# Outdoor main breaker load center

## Who needs it
Electricians supplying workshops, farms and small commercial buildings. They want the main switch and all branch circuits in one rainproof wall box, used as service equipment or as a sub-panel.

## Electrical
- 240 V, three-phase, four-wire, 60 Hz; 225 A main breaker; 10 kA fault current
- 42 branch spaces; any three neighbours in a column give all three phases
- A neutral and an earth terminal for each space, 14 to 4 AWG
- Spacings between phases: 19 mm through air, 31.8 mm over surfaces; to the box: 12.7 mm

## Must fit
- 1 inch plug-in branch breakers: 25.4 mm pitch, 22 x 3 mm contact blade, hook 76 mm from the blade's middle, 60.3 mm from base to shoulder, up to 150 A on a blade
- Supply cables: 4/0 copper or 300 kcmil compact aluminium
- Conduit from 1/2 to 2-1/2 in, and a bolt-on hub on top
- 1/4 in wall screws; padlock shackle to 5/16 in

## Size and mass
- At most 1,250 mm high, 430 mm wide, 150 mm deep (door shut)
- At most 27 kg

## Use
- Outdoors in rain: Type 3R
- Door opens without tools with at most 70 N, to 170 degrees or more
- The open door takes 100 N down at its free edge
- With the door open, a 100 N push by a hand exposes nothing live
- Supply terminals stay covered when the main is off and the interior is opened for service

## Business
- 10,000 a year
- Factory cost: USD 250, main breaker included

The designer's answer:

## Fitting 42 circuits under 1,250 mm

One column of 42 spaces is 1,067 mm long. With a 178 mm main breaker and about 180 mm to bend the supply cables it passes 1,400 mm, so I use two columns of 21, 533 mm high.

The main breaker could stand beside them. The pan that carries the branch breakers is 208 mm wide and needs a wiring gutter of about 77 mm on each side; another 114 mm makes 476 mm, over the 430 allowed. Over the bus it would cover seven rows of branch breakers. So it goes above the branch rows, flat on the box's back. From its lugs to the cap's underside there are 179 mm.

## Three phases, one column of blades

Both columns share one middle row of 21 blades, in the order A, B, C. A breaker on each side grips half of a 22 mm blade.

Bars A and C lie on the front of an insulating deck, left and right, and send fingers inward. A third bar on that level would run under the blades and block those fingers. Bar B therefore lies behind the deck, on a 1 mm insulating sheet, and its blades rise through windows.

Cost settles the metal. I allow 3.5 A/mm² in copper and 2.35 in aluminium. Copper bars would be about a third thinner but twice as heavy, at several times the price per kilogram. So the bars are tinned aluminium 6101-T6:

- front bars: 32.2 x 3 = 97 mm², 2.33 A/mm²
- rear bar beside its windows: (66 - 28) x 3 = 114 mm², 2.0 A/mm²
- blade: 22 x 3 = 66 mm², 2.3 A/mm² at 150 A

The straps to the breaker sit on poles 38.1 mm apart. At 19 mm wide they leave 19.1 mm of air. With 5 mm of thickness they carry 2.4 A/mm², just over my aluminium limit, so these three are copper.

## A pan made of repeats

The pan is 674 mm long. One moulding would need a large, costly tool. The blade order repeats every 76.2 mm, so seven equal modules do the work, with a head and a foot. They are flame-retardant polycarbonate, lapped and welded ultrasonically, and they shut the rear bar in. Cores through the deck form the undersides of the hooks, so the module's mould needs no slides.

Pegs through the front bars are heat-staked, and a welded cover holds each module's fingers down. Shoulder screws leave the pan about 0.6 mm of float for heat.

## Neutral on both sides

A 14 x 18 mm aluminium bar beside each column keeps branch wires short. Each has 42 wire holes, 84 in all. At a hole 109 mm² remain, or 2.1 A/mm². A strap joins the bars at the foot, and a plate at the top right carries the neutral lug.

One long bonding screw, standing in an insulating boss, ties the neutral to the box. Leave it out and the box is a sub-panel. Its earth wires may then not share the neutral bars, so an earth bar of the same section, with 21 wire holes, stands on the back in each gutter, 165 mm from the box's middle. A foot 2.4 mm thick reaches inward from it, under the wires, and is screwed into tapped collars. 4 AWG needs 51 mm to bend in: the neutral wires have 158 - 100 = 58 mm to the earth bar, and the earth wires 158 - 104 = 54 mm to the pan's edge. With the bar 15 mm further in, 43 and 39 mm would remain. The pan's posts reach to 39 mm from the bar, so its holes are grouped between them and none faces a post.

A flat inner cover would stand 12 mm from the neutral lug, less than the 12.7 required. Over the largest cable the binding screw also stands up to 1.7 mm out of the lug: 10.5 to the bore's floor + 14.5 of cable + 12.7 of screw - 36 of lug. So the cover bulges 3 mm there, which leaves 12 + 3 - 1.7 = 13.3 mm.

## Keeping rain out without a gasket

A gasket would have to be pressed evenly along 2.9 m of door edge. I let the cap's skirt overlap the door instead. A plain hinged door cannot swing out from behind a skirt, so this one also slides on its hinge pins.

Latched, its top stands 10.5 mm up behind the skirt. To open it, lift the door slightly, swing the hook forward and let the door down. It then stands 8 mm below the skirt and swings clear. Cranks in the pins stop the drop, and a screw above the lower knuckle stops the door lifting off.

The door weighs about 5.2 kg, or 51 N. In 2 mm sheet it would be 68 N, and hinge friction would take it past 70 N. The whole box has about 1.56 m² of sheet; 2 mm would add 6 kg and break the 27 kg limit. So all the large sheet parts are 1.5 mm galvanised steel.

A 100 N hand at the free edge, with the door's own weight, gives (100 x 378 + 51 x 191) / 784 = 61 N sideways at each hinge. The cranked pins are of boron steel 23MnB4 and must be hardened for this; the model names only the steel.

## Keeping hands out

Behind the door a steel dead front covers everything live. It has 42 twist-outs, lies on 16 posts of the pan, slides up between dimples in the walls and is held by one screw. For service, a pull ring draws it out. A moulded shield on the main breaker then still covers the supply lugs.

## Making 10,000 a year

With 420,000 twist-outs a year, the sheet parts are pierced and lanced in dies from coil, then folded on a brake and powder coated; the cap is drawn. Knockouts are sheared through except for their ties. Bus bars are stamped lengthwise from strip, so the blades bend across the grain, at 2.5 thicknesses inside. Neutral bars and lugs are sawn from stock and drilled; so are the earth bars, from an extruded section whose foot is trimmed at both ends. Hinge pins and pull ring come off a wire former.

I buy the main breaker, screws, nuts, hinge rivets, press-in studs, wave washer and earth lug.

## Order of assembly

1. Weld the nuts, bottom wall and cap; coat the box; rivet on the latch.
2. Press the studs into the bars. Lay the pan over bar B and weld it and the rear sheet. Add bars A and C, weld the covers, stake the pegs.
3. Snap in the neutral bars; add strap, plate and lug.
4. Screw the interior into the box, add the bonding screw, earth lug and earth bars, then fit the breaker with its straps on, and the shield.
5. Fit the dead front, hang the door, add the keeper screw and the hub opening's closure plate.

## Check against the brief

The model does not yet contain these changes called for below, the last only if its trial fails: a 5 mm tie strap, sides without the 75.4 mm ring, and wider ties on the twist-outs.

- **Size: met.** 1,096 mm high with the door let down, 386 mm over cap and knuckles, 126 mm deep with wall pads; 1,250, 430 and 150 are allowed.
- **Mass: met**, about 24.9 kg of 27.
- **42 spaces and phase order: met.** Wire terminals: **met**. As service equipment the 84 holes of the neutral bars would do, since they may also take the earths; as a sub-panel they would leave 42 earth wires without a terminal. Two earth bars of 21 terminals each, 14 to 4 AWG, therefore come with every box, at some cost.
- **Branch breakers: met** on pitch, blade and hook; 0.2 mm remains between shoulder and dead front. The blade tips are not coined, so plug-in force is to be tested.
- **225 A, and 150 A on a blade: to be tested** for temperature rise. The tie strap narrows to 78 mm² at its fixing holes, 2.9 A/mm² if the left bar returns everything. That is over my 2.35, so the strap must become 5 mm thick instead of 4: 97 mm², 2.3 A/mm².
- **10 kA: to be tested.**
- **Spacings: met at the neutral lug**, with 13.3 mm to the inner cover's bulge over the largest cable; **elsewhere to be tested.** Straps have 19.1 mm of air. Surface paths between phases are about 32 mm, and count on tight welds and on front bars centred while they are staked. The breaker's earthed screws stand near the lugs, with the case between.
- **Cables: met.** The lugs' 17 mm bore takes 14.5 mm of cable. Bending it needs 178 mm of the 179 above the lugs, so their height must be held within 1 mm. The bending room does not serve 300 kcmil copper.
- **Conduit and hub: met**, with knockouts from 22.2 to 75.4 mm and a 63 mm hub opening between four nuts. 2-1/2 in enters by floor or hub; a bushing of that size in the side would foul the dead front, so the 75.4 mm ring there must be left out.
- **Wall screws and padlock: met**, 7 and 8.5 mm holes.
- **Type 3R: to be tested.** What gets past the overlaps must drain at the floor.
- **Opening force: met**, 51 N plus about 5 N of friction, of 70 N allowed. **Swing: met**, about 190 degrees for the 170 asked, until the door meets the building.
- **100 N on the door: to be tested**; the pins reach about 460 MPa, and hardened to class 8.8 they would yield at about 640.
- **100 N on the dead front: to be tested.** I estimate 1.6 mm of sag and 235 MPa in the twist-outs' ties, near yield. Stronger ties would be harder to break out. If a twist-out gives way under the push, they must still be widened before release. The trial must then find a width that holds and can still be broken out.
- **Covered supply terminals: met** by the shield.
- **Cost: not costed.** Parts, tooling and labour must be added up against the USD 250 before release. Aluminium bars, repeated modules and the gasket-free door serve it.

design.py (build123d, millimetres) builds the pieces and their assembly, and ends with product, the parts list, where each made piece names the folder of its shop programs. Its other words: bodies: what moves as one, the first standing still; joins: how the copies of a body hold; joints: a tree, each at 0 in the pose drawn; after: joints that move first; holds_by: the pair that keeps a setting, or hand, or load; stops: copies that meet at the end of a range; order: each copy with the way it comes from, and how far; show: about six seconds of the product at work; stands: false if it is held, hung or bolted down; mounted: what a wall, door or bench holds; set: formed after fitting; slack: loose by nature, but captive; carries: the load of its use; yearly: how many are made in a year; spec: the ratings, loads, sizes and flows of such a product; turn: leaves its place by turning; tools: tool points with their payload. Part 1 of 2:

FILE: design.py
"""Rainproof three-phase load center: 42 spaces, 225 A main breaker, 240 V."""
from math import cos, radians, sin, tan

from build123d import *


# Unified threads: diameter, pitch
NO10, QUARTER, QUARTER_FINE = (4.83, 0.794), (6.35, 1.27), (6.35, 0.907)  # 10-32, 1/4-20, 1/4-28
THREE_EIGHTHS, THREE_QUARTERS = (9.53, 1.588), (19.05, 1.588)  # 3/8-16, 3/4-16
NO10_CLOSE, NO10_CLEAR, QUARTER_CLEAR, THREE_EIGHTHS_CLEAR = 5.2, 5.6, 7, 10.2

WELD_NUTS = {  # name: as sold, thread, diameter, height, hole in the sheet, thread's depth in the body
    "Sheet nut": ("round piloted projection weld nut 10-32", NO10, 11, 4, 7, 4),
    "Back nut": ("round piloted projection weld nut 1/4-20", QUARTER, 12.7, 5.2, 8.5, 5.2),
    "Hub nut": ("watertight blind ring-projection weld nut 10-32", NO10, 11, 8, 7, 6.5),
}
NUT_PILOT = 1.3
SHEET_NUT_HOLE, BACK_NUT_HOLE, HUB_NUT_HOLE = (nut[4] for nut in WELD_NUTS.values())

# Box
T, R = 1.5, 1.5  # sheet nearest to 16 gauge, inside bend radius
WIDTH, DEPTH, BOTTOM, TOP = 365, 112, 3, 1072
SIDE = WIDTH / 2
INSIDE = SIDE - T
CORNER = T + R + 1  # flanges end this far from a corner
WALL_TOP, WELD_FLANGE = TOP - T - CORNER, 16
CAP_TABS_X, CAP_TABS_Y = (56, 163), (-108, -5)  # weld flanges under the cap
WALL_PADS = [(x, z) for x in (-145, 145) for z in (170, 1000)]
PAD_D, PAD_H = 20, 6  # they keep nuts and screw tips off the wall
DIMPLES, DIMPLE_D, DIMPLE_H = [(-101, 1033), (-90, 1012)], 4, 4
WEDGE_AT, WEDGE, WEDGE_LEAN = (-94, 85), (10, 14, 3), 33  # lanced into the left wall: width, length, height
KNOCKOUT_H, KNOCKOUT_TIE, CUT = 1, 3, 0.1  # a slug is sheared through but for its tie; the powder coat closes the cut
# conduit knockouts to NEMA 250, 1/2 to 2-1/2 in
SIDE_KNOCKOUT = (-45.5, 64)  # bushings to 2 in clear the dead front there
SIDE_RINGS = [(d, KNOCKOUT_TIE + k * T) for k, d in enumerate((34.9, 44, 50.4, 62.7, 75.4))]  # diameter, tie; the inner ties give way first
RING_TILT = 1  # each ring leans on one tie, in and out by turns
BACK_KNOCKOUTS = [((-142, 64), 62.7), ((142, 64), 50.4)]  # place, diameter
FLOOR_KNOCKOUTS = [((-114, -48), 75.4), ((135, -48), 62.7), ((-40, -59), 44), ((11, -64), 34.9), ((52, -52), 28.2), ((-5, -24), 28.2),
                   ((30, -24), 22.2), ((75, -24), 22.2), ((73, -77), 22.2)]  # their fittings stand behind the door's sill or in its notches
EARTH_AT, EARTH_PITCH, EARTH_TANG = (-145, 460), 15.9, 2.4  # the earth lug
EARTH_SCREWS = [(EARTH_AT[0], EARTH_AT[1] - k * EARTH_PITCH) for k in (1, 2)]
EARTH_BAR_X, EARTH_BAR_SPAN = 165, (123, 411)  # an earth bar in each gutter, far enough out for 4 AWG to bend on both sides of the gutter
EARTH_BAR_SEATS, COLLAR_H = [(x, z) for x in (-150, 150) for z in (240, 367)], 1.3  # collars tapped 10-32 for the earth bars' feet
EARTH_FOOT_X, EARTH_FOOT_SPAN = 143, (228, 379)  # a foot's inner edge and its length, clear of the wall pad and the earth lug
STOP_AT, STOP_W, STOP_L = (-76, 17), 10, 3.5  # a tab lanced into the right wall stops the latch both ways
TAB_X, TAB_W, TAB_TOP, TAB_SCREW_Z = -29, 15, 20, 12.5
WEEP_HOLES, WEEP_D = [(-168, -100), (168, -14)], 5
PIP_AT, PIP_W, PIP_L = (124, -103), 3, BOTTOM + T / 2  # a tab lanced down from the floor stands in the latched door's sill
PIP_LANCE = (PIP_AT[0] + PIP_L / 2, PIP_AT[1])
FLOOR_FLANGES = ((-1, -109), (1, -42))  # side, front end; the gap before the right one passes the latch and drains the box

# Rain cap and hub closure plate
CAP_W, CAP_FRONT, CAP_BACK, CAP_H = 380, -120, 5, 16
CAP_CORNER, CAP_EDGE = 7.5, 4.5  # least radii of a drawn pan
HUB_Y, HUB_HOLE, HUB_RIM_D, HUB_RIM_H = -57, 63, 70, 2.5
HUB_SCREWS = [(x, y) for x in (-41, 41) for y in (-30, 30)]  # seat of a bolt-on conduit hub
PLATE_SIZE, PLATE_CORNER, PLATE_DOME_D, PLATE_DOME_H = (98, 92), 10, 72, 3.5

# Door: its sizes hold for it shut and raised; the hinges earth it
DOOR_SIDE, DOOR_FACE, DOOR_FOOT, DOOR_TOP = 187, -115, 1, 1068
DOOR_FLANGE, DOOR_LIP, DOOR_SILL = 15, 12, 27
LIP_X = (-165, 178)
SILL_NOTCHES, SILL_NOTCH = (140, 73, -80, -114), (26, 5)
PIP_HOLE = 7
LATCH_SLOT, LATCH_SLOT_AT = (4, 17), (179.3, -101.5)
DOOR_OPEN, DOOR_SWING, DOOR_DROP, DOOR_LIFT = 86.5, 190, 20, 5
LABEL_SIZE, LABEL_T, LABEL_AT = (128, 380), 0.2, (-13, 524)

# Hinges
PIN_D, KNUCKLE_BORE, KNUCKLE_WRAP = 5, 5.6, 300
KNUCKLE_R = KNUCKLE_BORE / 2 + T
HINGE = (-DOOR_SIDE - KNUCKLE_R, -89)
HINGE_Z = (111, 895)  # the pins' screws
LEAF_UP, LEAF_H, LEAF_L = 55, 25, 22.5
RIVET_Y, RIVET_PITCH, RIVET_HOLE = -17, 13, 3.1
PIN_FOOT, PIN_FLAT, PIN_TOP = -21, 27, 68
PIN_FLAT_T, PIN_FLAT_W = 2, 9.8
PIN_CRANK_Z, PIN_CRANK_ANGLE, PIN_BEND_R = 15, 45, 6
PIN_OFFSET = -HINGE[0] - SIDE - PIN_D / 2
PEG_DOWN, PEG_D, PEG_H, PEG_HOLE = 13, 3.6, 0.9, 4
KEEPER_AT = (-85.5, 188)  # the screw that keeps the door from lifting off
LEAF_RIVETS = [(HINGE[1] + RIVET_Y, z + LEAF_UP + s * RIVET_PITCH / 2) for z in HINGE_Z for s in (-1, 1)]

# Latch hook: its outline lies about the pivot as when locked; its point clears the dropped door's sill and leads it into the slot, and its barb stands behind the sill
LATCH_AT, LATCH_T, WASHER_GAP = (-89, 26), 2, 0.7
DOOR_HANG = 1.5  # the latched door sinks so far behind the barb, and is lifted to free the hook
LEDGE = DOOR_FOOT - DOOR_HANG - LATCH_AT[1]
LATCH_OUTLINE = [(6, 7), (-6, 7), (-13.5, -7), (-13.5, -22.5), (-7.9, -39.8), (0.8, -42.4), (6.4, -35.2), (2.9, -24.3), (1, LEDGE), (-4.8, LEDGE), (-4.8, -8.4), (13.5, -2.4), (13.5, 2)]
LATCH_HOLE, PADLOCK_HOLE, PADLOCK_AT = 6.2, 8.5, (-1.9, -34)  # shackles to 5/16 in
LATCH_STOWED, LATCH_FREE = 70, -18
RIVET_SHOULDER, RIVET_TAIL, RIVET_HEAD, RIVET_HEAD_H, TAIL_HOLE = 6, 4, 10, 1.8, 4.2

# Dead front
FRONT_T, CLIP_T = T, 1.2
FACE, HEAD_APRON, FOOT_APRON = -82, -96.2, -102  # front faces
FRONT_SECTION = [(y + FRONT_T / 2, z) for y, z in [(FOOT_APRON, 5), (FOOT_APRON, 41), (FACE, 58), (FACE, 970), (HEAD_APRON, 985), (HEAD_APRON, 1061)]]
FRONT_SIDE, FRONT_NOTCHED, FRONT_FLANGE = 179.2, 175.5, 11
FRONT_FLANGES = [(-1, 119, 178), (-1, 195, 871), (1, 119, 964)]  # side, from, to
FRONT_NOTCHES = [(-1, 39, 119), (-1, 178, 195), (-1, 871, 903), (1, 0, 119), (1, 964, 968)]
LATCH_NOTCH = (170, 24)
DRAIN_X, DRAIN = 85, (35, 3)
PITCH, ROWS, ROW_0 = 25.4, 21, 112  # 1 in plug-in breakers
ROW_Z = [ROW_0 + (k + 0.5) * PITCH for k in range(ROWS)]
ROW_END = ROW_0 + ROWS * PITCH
TWIST_X, TWIST_W, TWIST_H, TIE = 36, 59, FRONT_T + CUT, 5
# lower edge and length of each lance; a twist-out hangs on a tie at each upper corner, and a short lance parts the top one
TWIST_LANCES = [(z - PITCH / 2, PITCH - TIE) for z in ROW_Z] + [(ROW_END, TIE)]
RIB_Z, RIB_L, RIB_W, RIB_H, RIB_R = (200, 383, 566), 176, 3, 2, 1.2  # the centre rib is struck in three lengths
CLIP_W, CLIP_Z, CLIP_WINDOW = 12, 93, (12.6, 19)
CLIP_SECTION = [(-18, -CLIP_T / 2), (-9, -CLIP_T / 2), (-5.5, 5.6), (5.5, 5.6), (9, -CLIP_T / 2), (18, -CLIP_T / 2)]
RING_D, RING_R, RING_BEND, RING_NECK, RING_FLARE, RING_GAP = 3, 13, 3.5, 4.5, 35, 0.6
RING_AT = (0, FACE - RING_D / 2 - 0.25, 90)

# Main breaker and its insert; heights in the interior count from the box's back
BREAKER_Z, BREAKER_SIZE, POLE = 806, (114, 178, 60), 38.1
POLES = (-POLE, 0, POLE)
TERMINAL, TERMINAL_TOP, TERMINAL_T = 73, 20, 7
BREAKER_SCREWS = [(x * POLE / 2, y * 48) for x in (-1, 1) for y in (-1, 1)]  # they are earthed: 8 of case lies between them and the terminal pockets
BREAKER_SEAT = 55
NOSE_SIZE, NOSE_TOP = (34, 87), 70.5
HANDLE_AT, HANDLE_SLOT, HANDLE_DRUM, HANDLE_L, HANDLE_THROW = (0, -11, 40), (10, 32), 26, 42, 22.5
LOCK_HOLES = [(-5, 13), (5, 13)]  # for a handle lock
TERMINAL_POCKET, TERMINAL_PORTS = (26, 29, 44), ((-1, 22), (1, 20))  # it keeps the lug from turning; tool ports at the load and line end
SHIELD_FROM, SHIELD_SKIRT, SHIELD_SLOT = 63, 50, 22  # cover of the supply terminals
CATCH_Y, CATCH_W, CATCH_DEPTH = 76, 10, 15  # its arms snap into notches in the breaker's sides
BUTTON_AT, BUTTON_SIZE = (-5, 31), (7, 8.5)
INSERT_SIZE, INSERT_FLANGE, WELL_SIZE, WELL_DEPTH, INSERT_WALL = (122, 143), 2.4, (100, 121), 20, 2
INSERT_WINDOW = (38, 91)
FRONT_WINDOW = tuple(size + 2 * INSERT_WALL + 0.6 for size in WELL_SIZE)
BARB, BARB_L, BARB_Y, BARB_PLAY = 1, 14, 22, 0.4

# Bus bars
BAY = -FACE - FRONT_T - T
BRANCH_DEPTH = 60.3  # base to shoulder of a 1 in plug-in breaker
SEAT = BAY - BRANCH_DEPTH - 0.2  # the branch breakers stand at this height, and the dead front holds them down
SHEET_T, BAR_T, BAR_R, WALL = 1, 3, 7.5, 2.5
TONGUE = SHEET_T + BAR_T
DECK = TONGUE + 2 * WALL
BAR_TOP = DECK + BAR_T
MODULE = 3 * PITCH
MODULE_Z = ROW_Z[1::3]
BAR_IN, BAR_OUT, BAR_FROM, BAR_TO = 34.5, 66.7, 91, 697
PALM_IN, PALM_FROM = 25, 660  # the front bars widen round their studs
STAB_W, STAB_TOP = 22, SEAT + 17
FINGER_EDGE, HAUNCH_X, RELIEF = 6.5, (12.5, 21.5), 2.5  # a finger keeps the stab's section: it widens round the rear stab, and its edge turns up with its own
REAR_W, REAR_FROM, TAIL_W, TAIL_FROM, TAIL_RISE = 66, 100, 33, 650, (656, 666)
STAB_WINDOW, STAB_WINDOW_Y = 28, (-32, 12)
STUD_Z, STUD_HOLE, STUD_FLANGE = 685, 6.5, 12
STAKE_X, STAKE_Y, STAKE_D, STAKE_HOLE, STAKE_HEAD, STAKE_HEAD_H = 42, 4, 4.5, 5.5, 8.5, 1.6
STRAP_W, STRAP_T, STRAP_END, STRAP_RAMP = 19, 5, 11, (15, 29)
STRAP_SPAN = BREAKER_Z - TERMINAL - STUD_Z
LUG_SIZE, LUG_BORE, LUG_AXIS, LUG_SEAT, LUG_DRILL = (25, 25, 36), 17, 19, 4, 17.5

# Neutral
NEUTRAL_X, NEUTRAL_W, NEUTRAL_H, NEUTRAL_FROM = 93, 14, 18, 58
NEUTRAL_TOP = DECK + NEUTRAL_H
WIRE_HOLE, WIRE_UP, SCREW_PROUD = 6.5, 6.5, 1.85  # 14 to 4 AWG; the screws are run down until a wire is fitted
WIRE_PITCH, WIRES = 10, 6  # holes between two snap arms: a neutral and an earth wire for each space
WIRE_Z = [z - PITCH + (k - (WIRES - 1) / 2) * WIRE_PITCH for z in MODULE_Z for k in range(WIRES)]
EARTH_WIRES = WIRE_Z[3:22] + WIRE_Z[23:25]  # 21 on each earth bar, level with neutral holes: none faces a post of the pan or a screw of the foot
LINK_T, TIE_L, TIE_W, TIE_Z = 4, 202, 25, 70
PLATE_SCREWS_Z, NEUTRAL_LUG_Z, BOND_AT = (670, 686), 714, (119, 672)
NEUTRAL_PLATE = [(80, 661), (130, 661), (130, 683), (117.5, 683), (117.5, 699), (106, 699), (106, 738), (80, 738)]
TIE_FIXINGS, PLATE_FIXING = [(x, TIE_Z) for x in (-75, 75)], (110, 689)  # screws hold the neutral on bosses of the pan
FIXING_D, FIXING_L, FIXING_PILOT, FIXING_BOSS = 4.8, 16, 3.9, 10.5
BOND_BOSS, BOND_RIBS = 15, 20  # the bonding screw stands in an insulating boss: without it the neutral is free of the box
LUG_DOME_D, LUG_DOME_H = 40, 3  # the dead front bulges over the neutral lug to keep its spacing
KEY_D, KEY_H = 5, 2  # half-sheared keys keep the neutral lug from turning
LUG_KEYS = [(NEUTRAL_X + x, NEUTRAL_LUG_Z + s * ((LUG_SIZE[1] + KEY_D) / 2 + 0.4)) for x in (-7.5, 7.5) for s in (-1, 1)]
LINK_TOP = NEUTRAL_TOP + LINK_T

# Base pan
# Its sections, covers and rear insulator are welded ultrasonically; the ridges that melt away in the seams are left off
DRAFT, ROOT, JOINT, LAP = 0.6, 0.6, 0.2, 27
PAN_W, PAN_FROM, PAN_TO, HEAD_W = 208, 40, 714, 260
COVER_SIZE, THIN = (60, 44), 2  # a cover is welded on the walls round each rear stab and roofs the fingers beside it
CHIMNEY, CELL_X, CELL_TOP, RAIL_X = (25, 7), 13, SEAT - THIN, 69.5
BARRIER_X, BARRIER_TOP = 20.5, 38
RETAINER_X, RETAINER_TOP, RETAINER_LIP = 76.5, SEAT + 13, 3
CHANNEL = (NEUTRAL_W + WALL) / 2 + JOINT  # walls on both sides of a neutral bar take the wires' pull and the screws' torque
GUARD_X, GUARD_TOP = NEUTRAL_X - CHANNEL, 25
CUP_D, CUP_BORE, CUP_DEPTH = 18, STUD_FLANGE + 1.5, 2
RIBS_X = (35, 82, 102.5)
INSULATOR_W = 218  # beside the bus the rear insulator stands out past the pan, and keeps the neutral bars' spacing from the box
PAN_SHOULDER, PAN_HOLE, PAN_BOSS = (6.35, 9.5), 7.6, 12  # the pan floats under its screws' heads, free to grow with heat
MODULE_HOLES = [(x, -PITCH / 2) for x in (-77, 77)]
HEAD_SCREWS = [(x, 655) for x in (-120, 120)]
FOOT_SCREWS = [(x, 48) for x in (-58, 58)]
PAN_SCREWS = HEAD_SCREWS + [(x, z + y) for z in MODULE_Z[1::2] for x, y in MODULE_HOLES] + FOOT_SCREWS
POST_Z, POST_X, POST_ARM, EAR = 704, 111, (12, 3.5), 16  # posts on the head and on an ear at each side of a module carry the dead front

UP = (Align.CENTER, Align.CENTER, Align.MIN)
DOWN = (Align.CENTER, Align.CENTER, Align.MAX)


# Features that several pieces share; each works on the part that is being built

def strip(plane, points, start, end, t=T, r=R):
    """Bent sheet along a middle line in the plane, from start to end along its normal."""
    with BuildSketch(plane.offset(start)) as section:
        with BuildLine():
            FilletPolyline(*points, radius=r + t / 2)
        trace(line_width=t)
    extrude(section.sketch, amount=end - start, dir=plane.z_dir)


def emboss(at, way, d, h):
    with Locations(Plane(at, z_dir=way)):
        Cone(d / 2 + h, d / 2, h, align=UP)
        with Locations((0, 0, -T)):
            Cone(d / 2 + h, d / 2, h, align=UP, mode=Mode.SUBTRACT)


def half_shear(at, way, d, h, t=T):
    with Locations(Plane(at, z_dir=way)):
        Cylinder(d / 2, h, align=UP)
        with Locations((0, 0, -t)):
            Cylinder(d / 2, h, align=UP, mode=Mode.SUBTRACT)


def lance(place, width, length):
    """A tab cut on three sides and turned up square; place lies in the middle of the sheet and the opening, its y away from the root."""
    with Locations(place):
        Box(width, length, T, mode=Mode.SUBTRACT)
        with Locations((0, -length / 2, -T / 2)):
            Box(width, T, length + T / 2, align=UP)


def knockout(at, way, d):
    half_shear(at, way, d, KNOCKOUT_H)
    with BuildSketch(Plane(at, z_dir=way)) as cut:
        Circle((d + CUT) / 2)
        Circle((d - CUT) / 2, mode=Mode.SUBTRACT)
        Rectangle(KNOCKOUT_TIE, d, align=(Align.CENTER, Align.MIN), mode=Mode.SUBTRACT)
    extrude(cut.sketch, amount=T, both=True, mode=Mode.SUBTRACT)


def concentric_knockout(place):
    """Rings round a slug, with their ties at the top; place lies in the middle of the sheet, its z outward."""
    for k, (d, tie) in enumerate(reversed(SIDE_RINGS)):
        with Locations(place):
            Cylinder((d + CUT) / 2, 2 * T, mode=Mode.SUBTRACT)
        place = place * Pos(0, d / 2) * Rot(-(-1) ** k * RING_TILT, 0, 0) * Pos(0, -d / 2)
        with Locations(place):
            Cylinder((d - CUT) / 2, T)
            with Locations((0, d / 2)):
                Box(tie, T, T - CUT)


def bore(at, way, d, length=4 * T):
    with Locations(Plane(at, z_dir=way)):
        Cylinder(d / 2, length, mode=Mode.SUBTRACT)


def block(x, y, w, l, start, end, mode=Mode.ADD, draft=DRAFT):
    """A moulded wall or opening that narrows from its start to its end."""
    with BuildSketch(Plane((x, y, start), x_dir=(1, 0, 0), z_dir=(0, 0, end - start))) as base:
        Rectangle(w, l)
    extrude(base.sketch, amount=abs(end - start), taper=draft, mode=mode)


def boss(x, y, d, start, end, mode=Mode.ADD):
    with Locations(Plane((x, y, start), z_dir=(0, 0, end - start))):
        Cone(d / 2, d / 2 - abs(end - start) * tan(radians(1)), abs(end - start), align=UP, mode=mode)


def slab(xs, ys, zs, mode=Mode.ADD):
    with Locations(tuple(sum(span) / 2 for span in (xs, ys, zs))):
        Box(*(abs(b - a) for a, b in (xs, ys, zs)), mode=mode)


# Enclosure

BODY_SECTION = [(-SIDE + T / 2, -DEPTH), (-SIDE + T / 2, -T / 2), (SIDE - T / 2, -T / 2), (SIDE - T / 2, -DEPTH)]
BACK_NUTS = [(x, BREAKER_Z + z) for x, z in BREAKER_SCREWS] + [BOND_AT]
BACK_HOLES = [(at, BACK_NUT_HOLE) for at in BACK_NUTS] + [(at, SHEET_NUT_HOLE) for at in PAN_SCREWS + EARTH_SCREWS]
LEFT_HOLES = [(HINGE[1], z) for z in HINGE_Z] + [KEEPER_AT]


def make_body():
    roof = TOP - 1.5 * T
    with BuildPart() as body:
        strip(Plane.XY, BODY_SECTION, BOTTOM, WALL_TOP)
        for s in (-1, 1):
            x = s * (SIDE - T / 2)
            strip(Plane.XZ, [(x, WALL_TOP - 5), (x, roof), (s * (SIDE - WELD_FLANGE), roof)], -CAP_TABS_Y[1], -CAP_TABS_Y[0])
            strip(Plane.YZ, [(-T / 2, WALL_TOP - 5), (-T / 2, roof), (-WELD_FLANGE, roof)], *sorted(s * v for v in CAP_TABS_X))
            for y, z in DIMPLES:
                emboss((s * INSIDE, y, z), (-s, 0, 0), DIMPLE_D, DIMPLE_H)
            concentric_knockout(Plane((x, *SIDE_KNOCKOUT), x_dir=(0, s, 0), z_dir=(s, 0, 0)).location)
        for x, z in WALL_PADS:
            emboss((x, 0, z), (0, 1, 0), PAD_D, PAD_H)
            bore((x, PAD_H, z), (0, 1, 0), QUARTER_CLEAR)
        for (x, z), d in BACK_KNOCKOUTS:
            knockout((x, 0, z), (0, 1, 0), d)
        for x, z in EARTH_BAR_SEATS:
            with Locations(Plane((x, 0, z), z_dir=(0, 1, 0))):
                Cylinder((NO10[0] + T) / 2, COLLAR_H, align=UP)
            bore((x, 0, z), (0, 1, 0), NO10[0])
        for (x, z), d in BACK_HOLES:
            bore((x, 0, z), (0, 1, 0), d)
        for at in LEFT_HOLES:
            bore((-SIDE, *at), (1, 0, 0), SHEET_NUT_HOLE)
        for z in HINGE_Z:
            half_shear((-SIDE, HINGE[1], z - PEG_DOWN), (-1, 0, 0), PEG_D, PEG_H)
        width, length, height = WEDGE
        for x, mode in ((-INSIDE, Mode.ADD), (-SIDE, Mode.SUBTRACT)):
            with Locations(Pos(x + height / 2, *WEDGE_AT) * Rot(-WEDGE_LEAN, 0, -90)):
                Wedge(width, height, length, height, 0, width - height, 0, mode=mode)
        bore((SIDE, *LATCH_AT), (1, 0, 0), TAIL_HOLE)
        lance(Plane((SIDE - T / 2, *STOP_AT), x_dir=(0, 1, 0), z_dir=(-1, 0, 0)), STOP_W, STOP_L)
    return body.part


TAB_Y = FOOT_APRON + FRONT_T  # the tab's front face
TAB_ROOT, TAB_NOTCH = TAB_Y + 2 * T + R, (TAB_X - TAB_W / 2 - 2, TAB_X + TAB_W / 2 + 2)
FLOOR_SIDE, FLOOR_BACK = INSIDE - CORNER, -T - CORNER


def make_bottom_wall():
    z, rim = BOTTOM + T / 2, BOTTOM + WELD_FLANGE
    with BuildPart() as wall:
        strip(Plane.YZ, [(-DEPTH, z), (-1.5 * T, z), (-1.5 * T, rim)], -FLOOR_SIDE, FLOOR_SIDE)
        for s, front in FLOOR_FLANGES:
            x = s * (INSIDE - T / 2)
            strip(Plane.XZ, [(s * (FLOOR_SIDE - 5), z), (x, z), (x, rim)], -FLOOR_BACK, -front)
        slab(TAB_NOTCH, (-DEPTH, TAB_ROOT), (0, rim), Mode.SUBTRACT)
        strip(Plane.YZ, [(TAB_ROOT + 5, z), (TAB_Y + T / 2, z), (TAB_Y + T / 2, TAB_TOP)], TAB_X - TAB_W / 2, TAB_X + TAB_W / 2)
        bore((TAB_X, TAB_Y, TAB_SCREW_Z), (0, 1, 0), SHEET_NUT_HOLE)
        with Locations(WEEP_HOLES):
            Hole(WEEP_D / 2)
        lance(Plane((*PIP_LANCE, z), x_dir=(0, 1, 0), z_dir=(0, 0, -1)), PIP_W, PIP_L)
        for at, d in FLOOR_KNOCKOUTS:
            knockout((*at, BOTTOM + T), (0, 0, 1), d)
    return wall.part


def cap_form(inset):
    """The cap as a solid: its outside, or its inside at an inset of one thickness."""
    with BuildPart() as form:
        with BuildSketch(Plane((0, (CAP_FRONT + CAP_BACK) / 2 - HUB_Y, -CAP_H))):
            RectangleRounded(CAP_W - 2 * inset, CAP_BACK - CAP_FRONT - 2 * inset, CAP_CORNER - inset)
        extrude(amount=CAP_H - inset)
        fillet(form.edges().group_by(Axis.Z)[-1], CAP_EDGE - inset)
        with Locations((0, 0, -inset)):
            Cone(HUB_RIM_D / 2 + HUB_RIM_H, HUB_RIM_D / 2, HUB_RIM_H, align=UP)
    return form.part


def make_rain_cap():
    with BuildPart() as cap:
        add(cap_form(0))
        add(cap_form(T), mode=Mode.SUBTRACT)
        Hole(HUB_HOLE / 2)
        with Locations(HUB_SCREWS):
            Hole(HUB_NUT_HOLE / 2)
    return cap.part


def make_closure_plate():
    with BuildPart() as plate:
        with BuildSketch():
            RectangleRounded(*PLATE_SIZE, PLATE_CORNER)
            with Locations(HUB_SCREWS):
                Circle(NO10_CLEAR / 2, mode=Mode.SUBTRACT)
        extrude(amount=T)
        emboss((0, 0, T), (0, 0, 1), PLATE_DOME_D, PLATE_DOME_H)
    return plate.part


DOOR_SECTION = [(s * (DOOR_SIDE - T / 2), DOOR_FACE + y) for s, y in ((-1, DOOR_FLANGE), (-1, T / 2), (1, T / 2), (1, DOOR_FLANGE))]
SILL_SIDE = DOOR_SIDE - T - R


def make_door():
    y, sill = DOOR_FACE + T / 2, DOOR_FOOT + T / 2
    with BuildPart() as door:
        strip(Plane.XY, DOOR_SECTION, DOOR_FOOT + CORNER, DOOR_TOP - CORNER)
        strip(Plane.YZ, [(y, DOOR_TOP - 10), (y, DOOR_TOP - T / 2), (DOOR_FACE + DOOR_LIP, DOOR_TOP - T / 2)], *LIP_X)
        strip(Plane.YZ, [(y, 10), (y, sill), (DOOR_FACE + DOOR_SILL, sill)], -SILL_SIDE, SILL_SIDE)
        with BuildSketch(Plane.XY.offset(DOOR_FOOT)):
            with Locations([(x, DOOR_FACE + DOOR_SILL - SILL_NOTCH[1] / 2) for x in SILL_NOTCHES]):
                Trapezoid(*SILL_NOTCH, 45, rotation=180)
            with Locations(PIP_AT):
                Circle(PIP_HOLE / 2)
            with Locations(LATCH_SLOT_AT):
                Rectangle(*LATCH_SLOT)
        extrude(amount=T, mode=Mode.SUBTRACT)
        for at in LEAF_RIVETS:
            bore((-DOOR_SIDE, *at), (1, 0, 0), RIVET_HOLE)
    return door.part


def make_label():
    with BuildPart() as label:
        with BuildSketch():
            RectangleRounded(*LABEL_SIZE, 3)
        extrude(amount=LABEL_T)
    return label.part


def make_hinge_leaf():
    middle = KNUCKLE_R - T / 2
    with BuildPart() as leaf:
        with BuildSketch():
            with BuildLine():
                Line((middle, -LEAF_L), (middle, 0))
                CenterArc((0, 0), middle, 0, KNUCKLE_WRAP)
            trace(line_width=T)
        extrude(amount=LEAF_H / 2, both=True)
        for s in (-1, 1):
            bore((middle, RIVET_Y, s * RIVET_PITCH / 2), (1, 0, 0), RIVET_HOLE)
    return leaf.part


def make_hinge_pin():
    """A cranked rod whose flattened foot lies on the wall at x = 0."""
    x, flat_end = -PIN_D / 2, PIN_FOOT + PIN_FLAT
    round_from = flat_end + 1.2 * PIN_D
    crank_top = PIN_CRANK_Z + PIN_OFFSET / tan(radians(PIN_CRANK_ANGLE))
    with BuildPart() as pin:
        with BuildLine(Plane.XZ):
            FilletPolyline((x, round_from), (x, PIN_CRANK_Z), (x - PIN_OFFSET, crank_top), (x - PIN_OFFSET, PIN_TOP), radius=PIN_BEND_R)
        with BuildSketch(Plane((x, 0, round_from))) as rod:
            Circle(PIN_D / 2)
        sweep()
        with BuildSketch(Plane((-PIN_FLAT_T / 2, 0, flat_end))) as foot:
            Rectangle(PIN_FLAT_T, PIN_FLAT_W)
        extrude(amount=-PIN_FLAT)
        loft([foot.sketch, rod.sketch])
        bore((0, 0, 0), (1, 0, 0), NO10_CLOSE)
        bore((0, 0, -PEG_DOWN), (1, 0, 0), PEG_HOLE)
    return pin.part


def make_latch():
    with BuildPart() as latch:
        with BuildSketch() as outline:
            Polygon(*LATCH_OUTLINE, align=None)
            fillet(outline.vertices(), LATCH_T / 2)
            Circle(LATCH_HOLE / 2, mode=Mode.SUBTRACT)
            with Locations(PADLOCK_AT):
                Circle(PADLOCK_HOLE / 2, mode=Mode.SUBTRACT)
        extrude(amount=LATCH_T)
    return latch.part


SHOULDER_L, UPSET_D, UPSET_H = WASHER_GAP + LATCH_T, 6, 1.4


def make_latch_rivet(upset=True):
    """Shoulder rivet; z = 0 is the wall's inside, and the tail is upset on its outside."""
    with BuildPart() as rivet:
        Cylinder(RIVET_SHOULDER / 2, SHOULDER_L, align=DOWN)
        with Locations((0, 0, -SHOULDER_L)):
            Cylinder(RIVET_HEAD / 2, RIVET_HEAD_H, align=DOWN)
        Cylinder(RIVET_TAIL / 2, T, align=UP)
        d = UPSET_D if upset else RIVET_TAIL
        with Locations((0, 0, T)):
            Cylinder(d / 2, UPSET_H * (UPSET_D / d) ** 2, align=UP)
    return rivet.part


# Dead front

def make_dead_front():
    y, through = FACE + FRONT_T / 2, (-DEPTH, 0)
    with BuildPart() as front:
        strip(Plane.YZ, FRONT_SECTION, -FRONT_SIDE, FRONT_SIDE, FRONT_T, FRONT_T)
        for s, *span in FRONT_NOTCHES + FRONT_FLANGES:
            slab((s * FRONT_NOTCHED, s * SIDE), through, span, Mode.SUBTRACT)
        slab((LATCH_NOTCH[0], SIDE), through, (0, LATCH_NOTCH[1]), Mode.SUBTRACT)
        for s, *span in FRONT_FLANGES:
            x = s * (FRONT_SIDE - FRONT_T / 2)
            strip(Plane.XY, [(x - s * 10, y), (x, y), (x, FACE - FRONT_FLANGE)], *span, FRONT_T, FRONT_T)
        # centre rib: raised on the face, hollow behind
        for level, mode in ((FACE, Mode.ADD), (FACE + FRONT_T, Mode.SUBTRACT)):
            with BuildSketch(Plane.XZ.offset(-level)):
                with Locations([(0, z) for z in RIB_Z]):
                    RectangleRounded(RIB_W + 2 * RIB_H, RIB_L + 2 * RIB_H, RIB_R + RIB_H)
            extrude(amount=RIB_H, taper=45, mode=mode)
        emboss((NEUTRAL_X, FACE, NEUTRAL_LUG_Z), (0, -1, 0), LUG_DOME_D, LUG_DOME_H)
        with BuildSketch(Plane.XZ):
            with Locations((0, BREAKER_Z)):
                RectangleRounded(*FRONT_WINDOW, 1)
            with Locations((0, CLIP_Z)):
                Rectangle(*CLIP_WINDOW)
            for z, length in TWIST_LANCES:
                with Locations([(s * TWIST_X, z + length / 2) for s in (-1, 1)]):
                    Rectangle(TWIST_W + CUT, length)
            with Locations([(s * DRAIN_X, FRONT_SECTION[0][1] + DRAIN[1] / 2) for s in (-1, 1)]):
                Trapezoid(*DRAIN, 45)
            with Locations((TAB_X, TAB_SCREW_Z)):
                Circle(NO10_CLEAR / 2)
        extrude(amount=DEPTH, mode=Mode.SUBTRACT)
        # twist-outs: each steps forward from its root until it is sheared free
        with BuildSketch(Plane.YZ.offset(-TWIST_X), Plane.YZ.offset(TWIST_X)):
            for z, length in TWIST_LANCES:
                root, mitre = z + length, tan(radians(22.5))
                face, back = ([(y + v, root + T), (y + v, root - v * mitre), (y + v - TWIST_H, root - v * mitre - TWIST_H), (y + v - TWIST_H, z + TWIST_H * mitre)]
                              for v in (-FRONT_T / 2, FRONT_T / 2))
                Polygon(*face, *reversed(back), align=None)
        extrude(amount=(TWIST_W - CUT) / 2, both=True)
    return front.part


def make_ring_clip():
    """A loop that stands out through the dead front; z = 0 is the dead front's back, which its feet bear on."""
    with BuildPart() as clip:
        strip(Plane.YZ, CLIP_SECTION, -CLIP_W / 2, CLIP_W / 2, CLIP_T, CLIP_T)
    return clip.part


RING_HALF = (RING_R + RING_BEND) * cos(radians(RING_FLARE)) - RING_BEND
RING_STUB = RING_HALF - RING_BEND - RING_GAP / 2
RING_LEG = RING_NECK + radians(90) * RING_BEND + RING_STUB
RING_DROP = RING_BEND + RING_NECK + (RING_R + RING_BEND) * sin(radians(RING_FLARE)) + RING_R


def make_pull_ring(closed=True):
    """Its legs are bent in under the dead front's clip after fitting."""
    with BuildPart() as ring:
        with BuildLine():
            wire = JernArc((0, -RING_DROP), (1, 0), RING_R, 90 + RING_FLARE)
            wire = JernArc(wire @ 1, wire % 1, RING_BEND, -RING_FLARE)
            wire = PolarLine(wire @ 1, RING_NECK if closed else RING_LEG, 90)
            if closed:
                wire = JernArc(wire @ 1, wire % 1, RING_BEND, 90)
                PolarLine(wire @ 1, RING_STUB, 180)
        with BuildSketch(Plane((0, -RING_DROP, 0), z_dir=(1, 0, 0))):
            Circle(RING_D / 2)
        sweep()
        mirror(about=Plane.YZ)
    return ring.part


def make_breaker_insert():
    """z = 0 is the dead front's face."""
    outer = [size + 2 * INSERT_WALL for size in WELL_SIZE]
    with BuildPart() as insert:
        with BuildSketch():
            RectangleRounded(*INSERT_SIZE, 5)
        extrude(amount=INSERT_FLANGE)
        chamfer(insert.edges().group_by(Axis.Z)[-1], 1)
        with BuildSketch(Plane.YX):
            RectangleRounded(*reversed(outer), 1 + INSERT_WALL)
        extrude(amount=WELL_DEPTH, taper=1)
        with BuildSketch(Plane.YX.offset(-INSERT_FLANGE)):
            RectangleRounded(*reversed(WELL_SIZE), 1.5)
        extrude(amount=INSERT_FLANGE + WELL_DEPTH - INSERT_WALL, taper=1, mode=Mode.SUBTRACT)
        fillet(insert.edges().group_by(Axis.Z)[1], 0.8)
        fillet(insert.edges().group_by(Axis.Z)[0], 2.4)
        with BuildSketch():
            RectangleRounded(*INSERT_WINDOW, 1)
        extrude(amount=-WELL_DEPTH, mode=Mode.SUBTRACT)
        # ramps on the long walls snap behind the dead front
        x, z = outer[0] / 2, -FRONT_T - BARB_PLAY
        with BuildSketch(Plane.XZ.offset(BARB_Y), Plane.XZ.offset(-BARB_Y)):
            Polygon((x - 1, z), (x - 1, z - 8), (x + BARB, z - 0.6), (x + BARB, z), align=None)
            mirror(about=Plane.YZ)
        extrude(amount=BARB_L / 2, both=True)
    return insert.part


# Interior: x across, y up the box, z out from its back

def tongue(edge):
    """The lap that runs under the next lower section of the pan and lies on the rear bar."""
    slab((-PAN_W / 2, PAN_W / 2), (edge - LAP, edge + WALL + JOINT), (TONGUE, TONGUE + WALL))


def round_roots(part):
    """Fillets where the walls stand on the deck."""
    deck = part.faces().filter_by(Plane.XY).filter_by_position(Axis.Z, DECK - 0.01, DECK + 0.01)
    roots = deck.edges().filter_by(lambda edge: edge.is_interior)
    fillet(roots, ROOT)


def screw_boss(x, y, top=DECK, d=PAN_BOSS):
    """It stands on the box's back and locates the rear insulator; its hole widens both ways from the deck's underside."""
    boss(x, y, d, DECK - WALL, 0)
    for end in (0, top):
        boss(x, y, PAN_HOLE + 2 * abs(end - DECK + WALL) * tan(radians(1)), end, DECK - WALL, Mode.SUBTRACT)


def fixing_boss(x, y):
    boss(x, y, FIXING_BOSS, DECK, NEUTRAL_TOP)
    boss(x, y, FIXING_PILOT + 0.2, NEUTRAL_TOP, NEUTRAL_TOP - FIXING_L, Mode.SUBTRACT)


def post(x, y):
    """A cross that stands on the box's back and carries the dead front."""
    for span in ((DECK, BAY), (DECK - WALL, 0)):
        for arm in (POST_ARM, POST_ARM[::-1]):
            block(x, y, *arm, *span)


def under_ribs(start, end):
    for x in RIBS_X:
        for s in (-1, 1):
            block(s * x, (start + end) / 2, 2, end - start, DECK - WALL, SHEET_T)


def pan_windows(mode):
    """Openings under the retainers' lips, between the neutral bar's snap arms, and for the rear stab and its bend."""
    block(0, 0, STAB_W + 4, 3 * BAR_T, DECK - WALL, DECK + 0.1, mode, 25)
    for s in (-1, 1):
        for y in (-PITCH, 0, PITCH):
            block(s * (RETAINER_X - 2.2), y, 4.6, 13, DECK - WALL, RETAINER_TOP - WALL, mode)
        block(s * NEUTRAL_X, PITCH / 2, NEUTRAL_W + 0.8, 11, DECK - WALL, NEUTRAL_TOP + 0.1, mode)


def make_pan_module(staked=True):
    """Three rows: phase A's cell opens to the left, B's is closed, C's opens to the right."""
    half = (MODULE - JOINT) / 2
    end = half - WALL / 2 - 1
    with BuildPart() as pan:
        slab((-PAN_W / 2, PAN_W / 2), (-half, half), (DECK - WALL, DECK))
        tongue(-MODULE / 2)
        under_ribs(-half - LAP + 1, half - LAP - 1)
        for s in (-1, 1):
            slab((s * PAN_W / 2, s * (POST_X + EAR / 2)), ((PITCH - EAR) / 2, (PITCH + EAR) / 2), (DECK - WALL, DECK))
            post(s * POST_X, PITCH / 2)
            slab((s * PAN_W / 2, s * (INSULATOR_W / 2 + 1)), (0, PITCH), (0, SHEET_T), Mode.SUBTRACT)  # its foot steps over the rear insulator's edge
            block(0, s * end, 2 * BARRIER_X, THIN, DECK, CELL_TOP)
            block(s * RAIL_X, 0, WALL, 2 * end + WALL, DECK, SEAT)  # the branch breakers' heels sit on it
        round_roots(pan.part)
        with BuildSketch(Plane.XY.offset(DECK)):
            SlotOverall(*(size + 2 * THIN for size in CHIMNEY))
        extrude(amount=CELL_TOP - DECK, taper=DRAFT)
        for s in (-1, 1):
            block(s * CELL_X, s * (end + 1) / 2, THIN, end - 1, DECK, CELL_TOP)
        with BuildSketch(Plane.YX.offset(-CELL_TOP)):
            SlotOverall(*CHIMNEY, rotation=90)
        extrude(amount=CELL_TOP - DECK - 0.1, taper=DRAFT, mode=Mode.SUBTRACT)
        for s in (-1, 1):
            for y in (-PITCH, 0, PITCH):
                block(s * RETAINER_X, y, 2 * RETAINER_LIP + 0.6, 12, DECK, RETAINER_TOP)
                for rib in (-3, 3):
                    block(s * (GUARD_X - 3), y + rib, 7, WALL, DECK, RETAINER_TOP - WALL - 1)
            block(s * GUARD_X, -PITCH / 2, WALL, PITCH - 4, DECK, GUARD_TOP)  # between the earthed screw and the neutral
            block(s * (NEUTRAL_X + CHANNEL), -PITCH / 2, WALL, PITCH, DECK, DECK + 3)  # kerb under the wire holes
            block(s * NEUTRAL_X, PITCH / 2, NEUTRAL_W + 5, 10, DECK, NEUTRAL_TOP + 3)
            block(s * NEUTRAL_X, PITCH / 2, NEUTRAL_W + 1.5, 16, NEUTRAL_TOP + 3, NEUTRAL_TOP + 0.6, Mode.SUBTRACT, 36)
            block(s * NEUTRAL_X, PITCH / 2, NEUTRAL_W - 1.8, 16, NEUTRAL_TOP + 3, NEUTRAL_TOP, Mode.SUBTRACT)
            # a heat-staked peg holds the bar down
            head = STAKE_HEAD if staked else STAKE_D
            boss(s * STAKE_X, -s * STAKE_Y, STAKE_D, DECK, BAR_TOP + STAKE_HEAD_H * (STAKE_HEAD / head) ** 2)
            if staked:
                boss(s * STAKE_X, -s * STAKE_Y, head, BAR_TOP, BAR_TOP + STAKE_HEAD_H)
        for at in MODULE_HOLES:
            screw_boss(*at)
        pan_windows(Mode.SUBTRACT)
    return pan.part


def make_pan_head():
    start = ROW_END + JOINT / 2
    middle, length = (start + PAN_TO) / 2, PAN_TO - start - 2
    with BuildPart() as pan:
        slab((-HEAD_W / 2, HEAD_W / 2), (start, PAN_TO), (DECK - WALL, DECK))
        fillet(pan.edges().filter_by(Axis.Z), 4)
        tongue(ROW_END)
        under_ribs(ROW_END - LAP + 1, PAN_TO - 1)
        block(0, start + WALL / 2 + 1, 2 * BARRIER_X + WALL, WALL, DECK, BARRIER_TOP)
        for s in (-1, 1):
            for x in (BARRIER_X, RAIL_X):  # between the studs, and toward the neutral
                block(s * x, middle, WALL, length, DECK, BARRIER_TOP)
        for x, y in HEAD_SCREWS:  # a rib ties each post to its screw
            post(x, POST_Z)
            block(x, (y + POST_Z) / 2, WALL, POST_Z - y, DECK - WALL, 0)
        round_roots(pan.part)
        for s in (-1, 1):
            for x in (GUARD_X, NEUTRAL_X + CHANNEL):
                block(s * x, (start + BAR_TO) / 2, WALL, BAR_TO - start - 2, DECK, GUARD_TOP)
            boss(s * POLE, STUD_Z, CUP_D, DECK - WALL, DECK - WALL - CUP_DEPTH)  # cup for the stud's flange
            boss(s * POLE, STUD_Z, CUP_BORE, DECK, DECK - CUP_DEPTH, Mode.SUBTRACT)
        slab((-TAIL_W / 2 - 1, TAIL_W / 2 + 1), (TAIL_RISE[0] - 2, BAR_TO + 1), (0, DECK), Mode.SUBTRACT)
        for at in HEAD_SCREWS:
            screw_boss(*at)
        fixing_boss(*PLATE_FIXING)
        boss(*BOND_AT, BOND_BOSS, DECK, NEUTRAL_TOP)
        for rib in ((BOND_RIBS, WALL), (WALL, BOND_RIBS)):
            block(*BOND_AT, *rib, DECK, NEUTRAL_TOP)
        screw_boss(*BOND_AT, NEUTRAL_TOP, BOND_BOSS)
    return pan.part


def make_pan_foot():
    with BuildPart() as pan:
        slab((-PAN_W / 2, PAN_W / 2), (PAN_FROM, ROW_0 - JOINT / 2), (DECK - WALL, DECK))
        under_ribs(PAN_FROM + 1, ROW_0 - LAP - 1)
        block(0, BAR_FROM - 3, 2 * GUARD_X, WALL, DECK, BARRIER_TOP)  # between the phases and the tie strap
        round_roots(pan.part)
        # a wall keeps the entering cables off the tie strap
        x, y = (TIE_L + WALL) / 2 + JOINT, NEUTRAL_FROM - WALL
        block(0, y, 2 * x + WALL, WALL, DECK, BARRIER_TOP)
        for s in (-1, 1):
            block(s * x, TIE_Z, WALL, 2 * (TIE_Z - y) + WALL, DECK, BARRIER_TOP)
        for at in TIE_FIXINGS:
            fixing_boss(*at)
        for at in FOOT_SCREWS:
            screw_boss(*at)
    return pan.part


def make_stab_cover():
    """z = 0 is the face that the branch breakers stand on; its ribs locate it and hold the fingers down."""
    with BuildPart() as cover:
        with BuildSketch():
            RectangleRounded(*COVER_SIZE, 3)
            SlotOverall(*CHIMNEY, mode=Mode.SUBTRACT)
        extrude(amount=THIN)
        for s in (-1, 1):
            for x in (-1, 0, 1):
                block(x * (CELL_X - THIN - JOINT), s * (CHIMNEY[1] / 2 + THIN + JOINT + 4), 1.5, 8, THIN, SEAT - BAR_TOP)
    return cover.part


def make_line_shield():
    """Covers the lugs that stay live with the main off; z = 0 is its outside, and its skirt goes on over the fitted cables."""
    side, end, catch = BREAKER_SIZE[0] / 2, BREAKER_SIZE[1] / 2 + JOINT, WALL + CATCH_DEPTH
    cable = WALL + BREAKER_SIZE[2] - TERMINAL_TOP - LUG_AXIS
    with BuildPart() as shield:
        slab((-side - 3, side + 3), (SHIELD_FROM, end + WALL), (0, WALL))
        block(0, end + WALL / 2, 2 * side, WALL, WALL, SHIELD_SKIRT)
        with BuildSketch(Plane.XZ) as slots:
            with Locations([(x, (cable - SHIELD_SLOT / 2 + SHIELD_SKIRT) / 2) for x in POLES]):
                Trapezoid(SHIELD_SLOT + 1, SHIELD_SKIRT - cable + SHIELD_SLOT / 2, 89, rotation=180)
            fillet(slots.vertices().group_by(Axis.Y)[0], SHIELD_SLOT / 2 - 1)
        extrude(amount=-end - WALL, mode=Mode.SUBTRACT)
        for s in (-1, 1):
            block(s * (side + 0.8), CATCH_Y, 3.4, CATCH_W, WALL, catch + 5)
        block(0, CATCH_Y, 2 * side + 2, 2 * CATCH_W, catch + 5, catch + 1, Mode.SUBTRACT, 25)  # lead-in of the barbs
        shield_windows(Mode.SUBTRACT)
    return shield.part


def shield_windows(mode):
    """Openings over the barbs."""
    for s in (-1, 1):
        block(s * (BREAKER_SIZE[0] / 2 - 1.7), CATCH_Y, 4.2, CATCH_W + 1, 0, WALL + CATCH_DEPTH + JOINT, mode)


INSULATOR_HOLES, INSULATOR_HOLE = [(x, z + y) for z in MODULE_Z for x, y in MODULE_HOLES] + FOOT_SCREWS, PAN_BOSS + JOINT


def make_rear_insulator():
    with BuildPart() as sheet:
        slab((-PAN_W / 2, PAN_W / 2), (PAN_FROM, BAR_FROM), (0, SHEET_T))  # narrow between the back knockouts
        slab((-INSULATOR_W / 2, INSULATOR_W / 2), (BAR_FROM, PAN_TO), (0, SHEET_T))
        with Locations(INSULATOR_HOLES):
            Hole(INSULATOR_HOLE / 2)
    return sheet.part


FINGER_END = PITCH - BAR_T / 2 - BAR_R
FINGER = [(-BAR_IN, -FINGER_EDGE), (-HAUNCH_X[1], -FINGER_EDGE), (-HAUNCH_X[0], FINGER_EDGE), (STAB_W / 2, FINGER_EDGE), (STAB_W / 2, FINGER_END), (-BAR_IN, FINGER_END)]
UPTURN = 80  # beside the stab the bend ends at this angle, under the breakers


def front_bar(s):
    """s = -1: phase A on the left, upper row of each module; s = 1: phase C on the right, lower row."""
    z = DECK + BAR_T / 2
    with BuildPart() as finger:
        with BuildSketch(Plane.XY.offset(DECK)):
            Polygon(*FINGER, align=None)
        extrude(amount=BAR_T)
        strip(Plane.YZ, [(FINGER_EDGE, z), (PITCH, z), (PITCH, STAB_TOP)], -STAB_W / 2, STAB_W / 2, BAR_T, BAR_R)
        with BuildSketch(Plane.XZ.offset(-FINGER_END)):
            with Locations((-STAB_W / 2, z)):
                Rectangle(BAR_IN - RELIEF - STAB_W / 2, BAR_T, align=(Align.MAX, Align.CENTER))
        revolve(axis=Axis((0, FINGER_END, BAR_TOP + BAR_R), (1, 0, 0)), revolution_arc=UPTURN)
    with BuildPart() as bar:
        slab((s * BAR_IN, s * BAR_OUT), (BAR_FROM, BAR_TO), (DECK, BAR_TOP))
        slab((s * PALM_IN, s * BAR_IN), (PALM_FROM, BAR_TO), (DECK, BAR_TOP))
        with Locations([Pos(0, y) * Rot(0, 0, 90 + s * 90) for y in MODULE_Z]):
            add(finger.part)
        with Locations([(s * STAKE_X, y - s * STAKE_Y) for y in MODULE_Z]):
            Hole(STAKE_HOLE / 2)
        with Locations((s * POLE, STUD_Z)):
            Hole(STUD_HOLE / 2)
    return bar.part


def make_bus_bar_a():
    return front_bar(-1)


def make_bus_bar_c():
    return front_bar(1)


REAR_SECTION = [(REAR_FROM, SHEET_T + BAR_T / 2), (TAIL_RISE[0], SHEET_T + BAR_T / 2), (TAIL_RISE[1], DECK + BAR_T / 2), (BAR_TO, DECK + BAR_T / 2)]

def make_bus_bar_b():
    """The rear bar: its stabs are cut free and raised from its middle, and its tail rises to the other bars' level."""
    z = SHEET_T + BAR_T / 2
    with BuildPart() as bar:
        strip(Plane.YZ, REAR_SECTION, -TAIL_W / 2, TAIL_W / 2, BAR_T, BAR_R)
        slab((-REAR_W / 2, REAR_W / 2), (REAR_FROM, TAIL_FROM), (SHEET_T, TONGUE))
        for y in MODULE_Z:
            slab((-STAB_WINDOW / 2, STAB_WINDOW / 2), [y + v for v in STAB_WINDOW_Y], (0, DECK), Mode.SUBTRACT)
            strip(Plane.YZ, [(y + STAB_WINDOW_Y[1], z), (y, z), (y, STAB_TOP)], -STAB_W / 2, STAB_W / 2, BAR_T, BAR_R)
        with Locations((0, STUD_Z)):
            Hole(STUD_HOLE / 2)
    return bar.part


STRAP_SECTION = [(y, z + STRAP_T / 2) for y, z in ((-STRAP_END, BAR_TOP), (STRAP_RAMP[0], BAR_TOP), (STRAP_RAMP[1], TERMINAL_TOP), (STRAP_SPAN + STRAP_END, TERMINAL_TOP))]


def make_connecting_strap():
    with BuildPart() as strap:
        strip(Plane.YZ, STRAP_SECTION, -STRAP_W / 2, STRAP_W / 2, STRAP_T, STRAP_T)
        Hole(QUARTER_CLEAR / 2)
        with Locations((0, STRAP_SPAN)):
            Hole(THREE_EIGHTHS_CLEAR / 2)
    return strap.part


def make_lug():
    with BuildPart() as lug:
        with BuildSketch(Plane.XZ):
            RectangleRounded(LUG_SIZE[0], LUG_SIZE[2], 1, align=(Align.CENTER, Align.MIN))
            with Locations((0, LUG_AXIS)):
                Circle(LUG_BORE / 2, mode=Mode.SUBTRACT)
        extrude(amount=LUG_SIZE[1] / 2, both=True)
        for d, start in ((THREE_EIGHTHS_CLEAR, 0), (LUG_DRILL, LUG_SEAT), (THREE_QUARTERS[0], LUG_AXIS)):
            with Locations((0, 0, start)):
                Cylinder(d / 2, LUG_SIZE[2], align=UP, mode=Mode.SUBTRACT)
    return lug.part


def make_neutral_bar():
    with BuildPart() as bar:
        slab((-NEUTRAL_W / 2, NEUTRAL_W / 2), (NEUTRAL_FROM, BAR_TO), (0, NEUTRAL_H))
        with Locations([(0, y, WIRE_UP) for y in WIRE_Z]):
            Cylinder(WIRE_HOLE / 2, NEUTRAL_W, rotation=(0, 90, 0), mode=Mode.SUBTRACT)
            Cylinder(QUARTER_FINE[0] / 2, NEUTRAL_H, align=UP, mode=Mode.SUBTRACT)
        with Locations([(0, y) for y in (TIE_Z, *PLATE_SCREWS_Z)]):
            Hole(QUARTER[0] / 2)
    return bar.part


def earth_bar(s):
    """s = -1: left, s = 1: right; it has the neutral bar's section and screws, and a foot toward the box's middle."""
    x = s * EARTH_BAR_X
    with BuildPart() as bar:
        slab((x - NEUTRAL_W / 2, x + NEUTRAL_W / 2), EARTH_BAR_SPAN, (0, NEUTRAL_H))
        slab((s * EARTH_FOOT_X, x - s * NEUTRAL_W / 2), EARTH_FOOT_SPAN, (0, EARTH_TANG))
        with Locations([(x, y, WIRE_UP) for y in EARTH_WIRES]):
            Cylinder(WIRE_HOLE / 2, NEUTRAL_W, rotation=(0, 90, 0), mode=Mode.SUBTRACT)
            Cylinder(QUARTER_FINE[0] / 2, NEUTRAL_H, align=UP, mode=Mode.SUBTRACT)
        with Locations([at for at in EARTH_BAR_SEATS if s * at[0] > 0]):
            Hole(NO10_CLEAR / 2)
    return bar.part


def make_left_earth_bar():
    return earth_bar(-1)


def make_right_earth_bar():
    return earth_bar(1)


def make_tie_strap():
    with BuildPart() as strap:
        with BuildSketch():
            RectangleRounded(TIE_L, TIE_W, LINK_T / 2)
            with GridLocations(2 * NEUTRAL_X, 0, 2, 1):
                Circle(QUARTER_CLEAR / 2, mode=Mode.SUBTRACT)
            with Locations([(x, 0) for x, _ in TIE_FIXINGS]):
                Circle(NO10_CLEAR / 2, mode=Mode.SUBTRACT)
        extrude(amount=LINK_T)
    return strap.part


NEUTRAL_PLATE_HOLES = ([((NEUTRAL_X, y), QUARTER_CLEAR) for y in PLATE_SCREWS_Z]
                       + [(BOND_AT, QUARTER_CLEAR), (PLATE_FIXING, NO10_CLEAR), ((NEUTRAL_X, NEUTRAL_LUG_Z), THREE_EIGHTHS_CLEAR)])


def make_neutral_plate():
    with BuildPart() as plate:
        with BuildSketch() as outline:
            Polygon(*NEUTRAL_PLATE, align=None)
            fillet(outline.vertices(), LINK_T / 2)
            for at, d in NEUTRAL_PLATE_HOLES:
                with Locations(at):
                    Circle(d / 2, mode=Mode.SUBTRACT)
        extrude(amount=LINK_T)
        for at in LUG_KEYS:
            half_shear((*at, LINK_T), (0, 0, 1), KEY_D, KEY_H, LINK_T)
    return plate.part
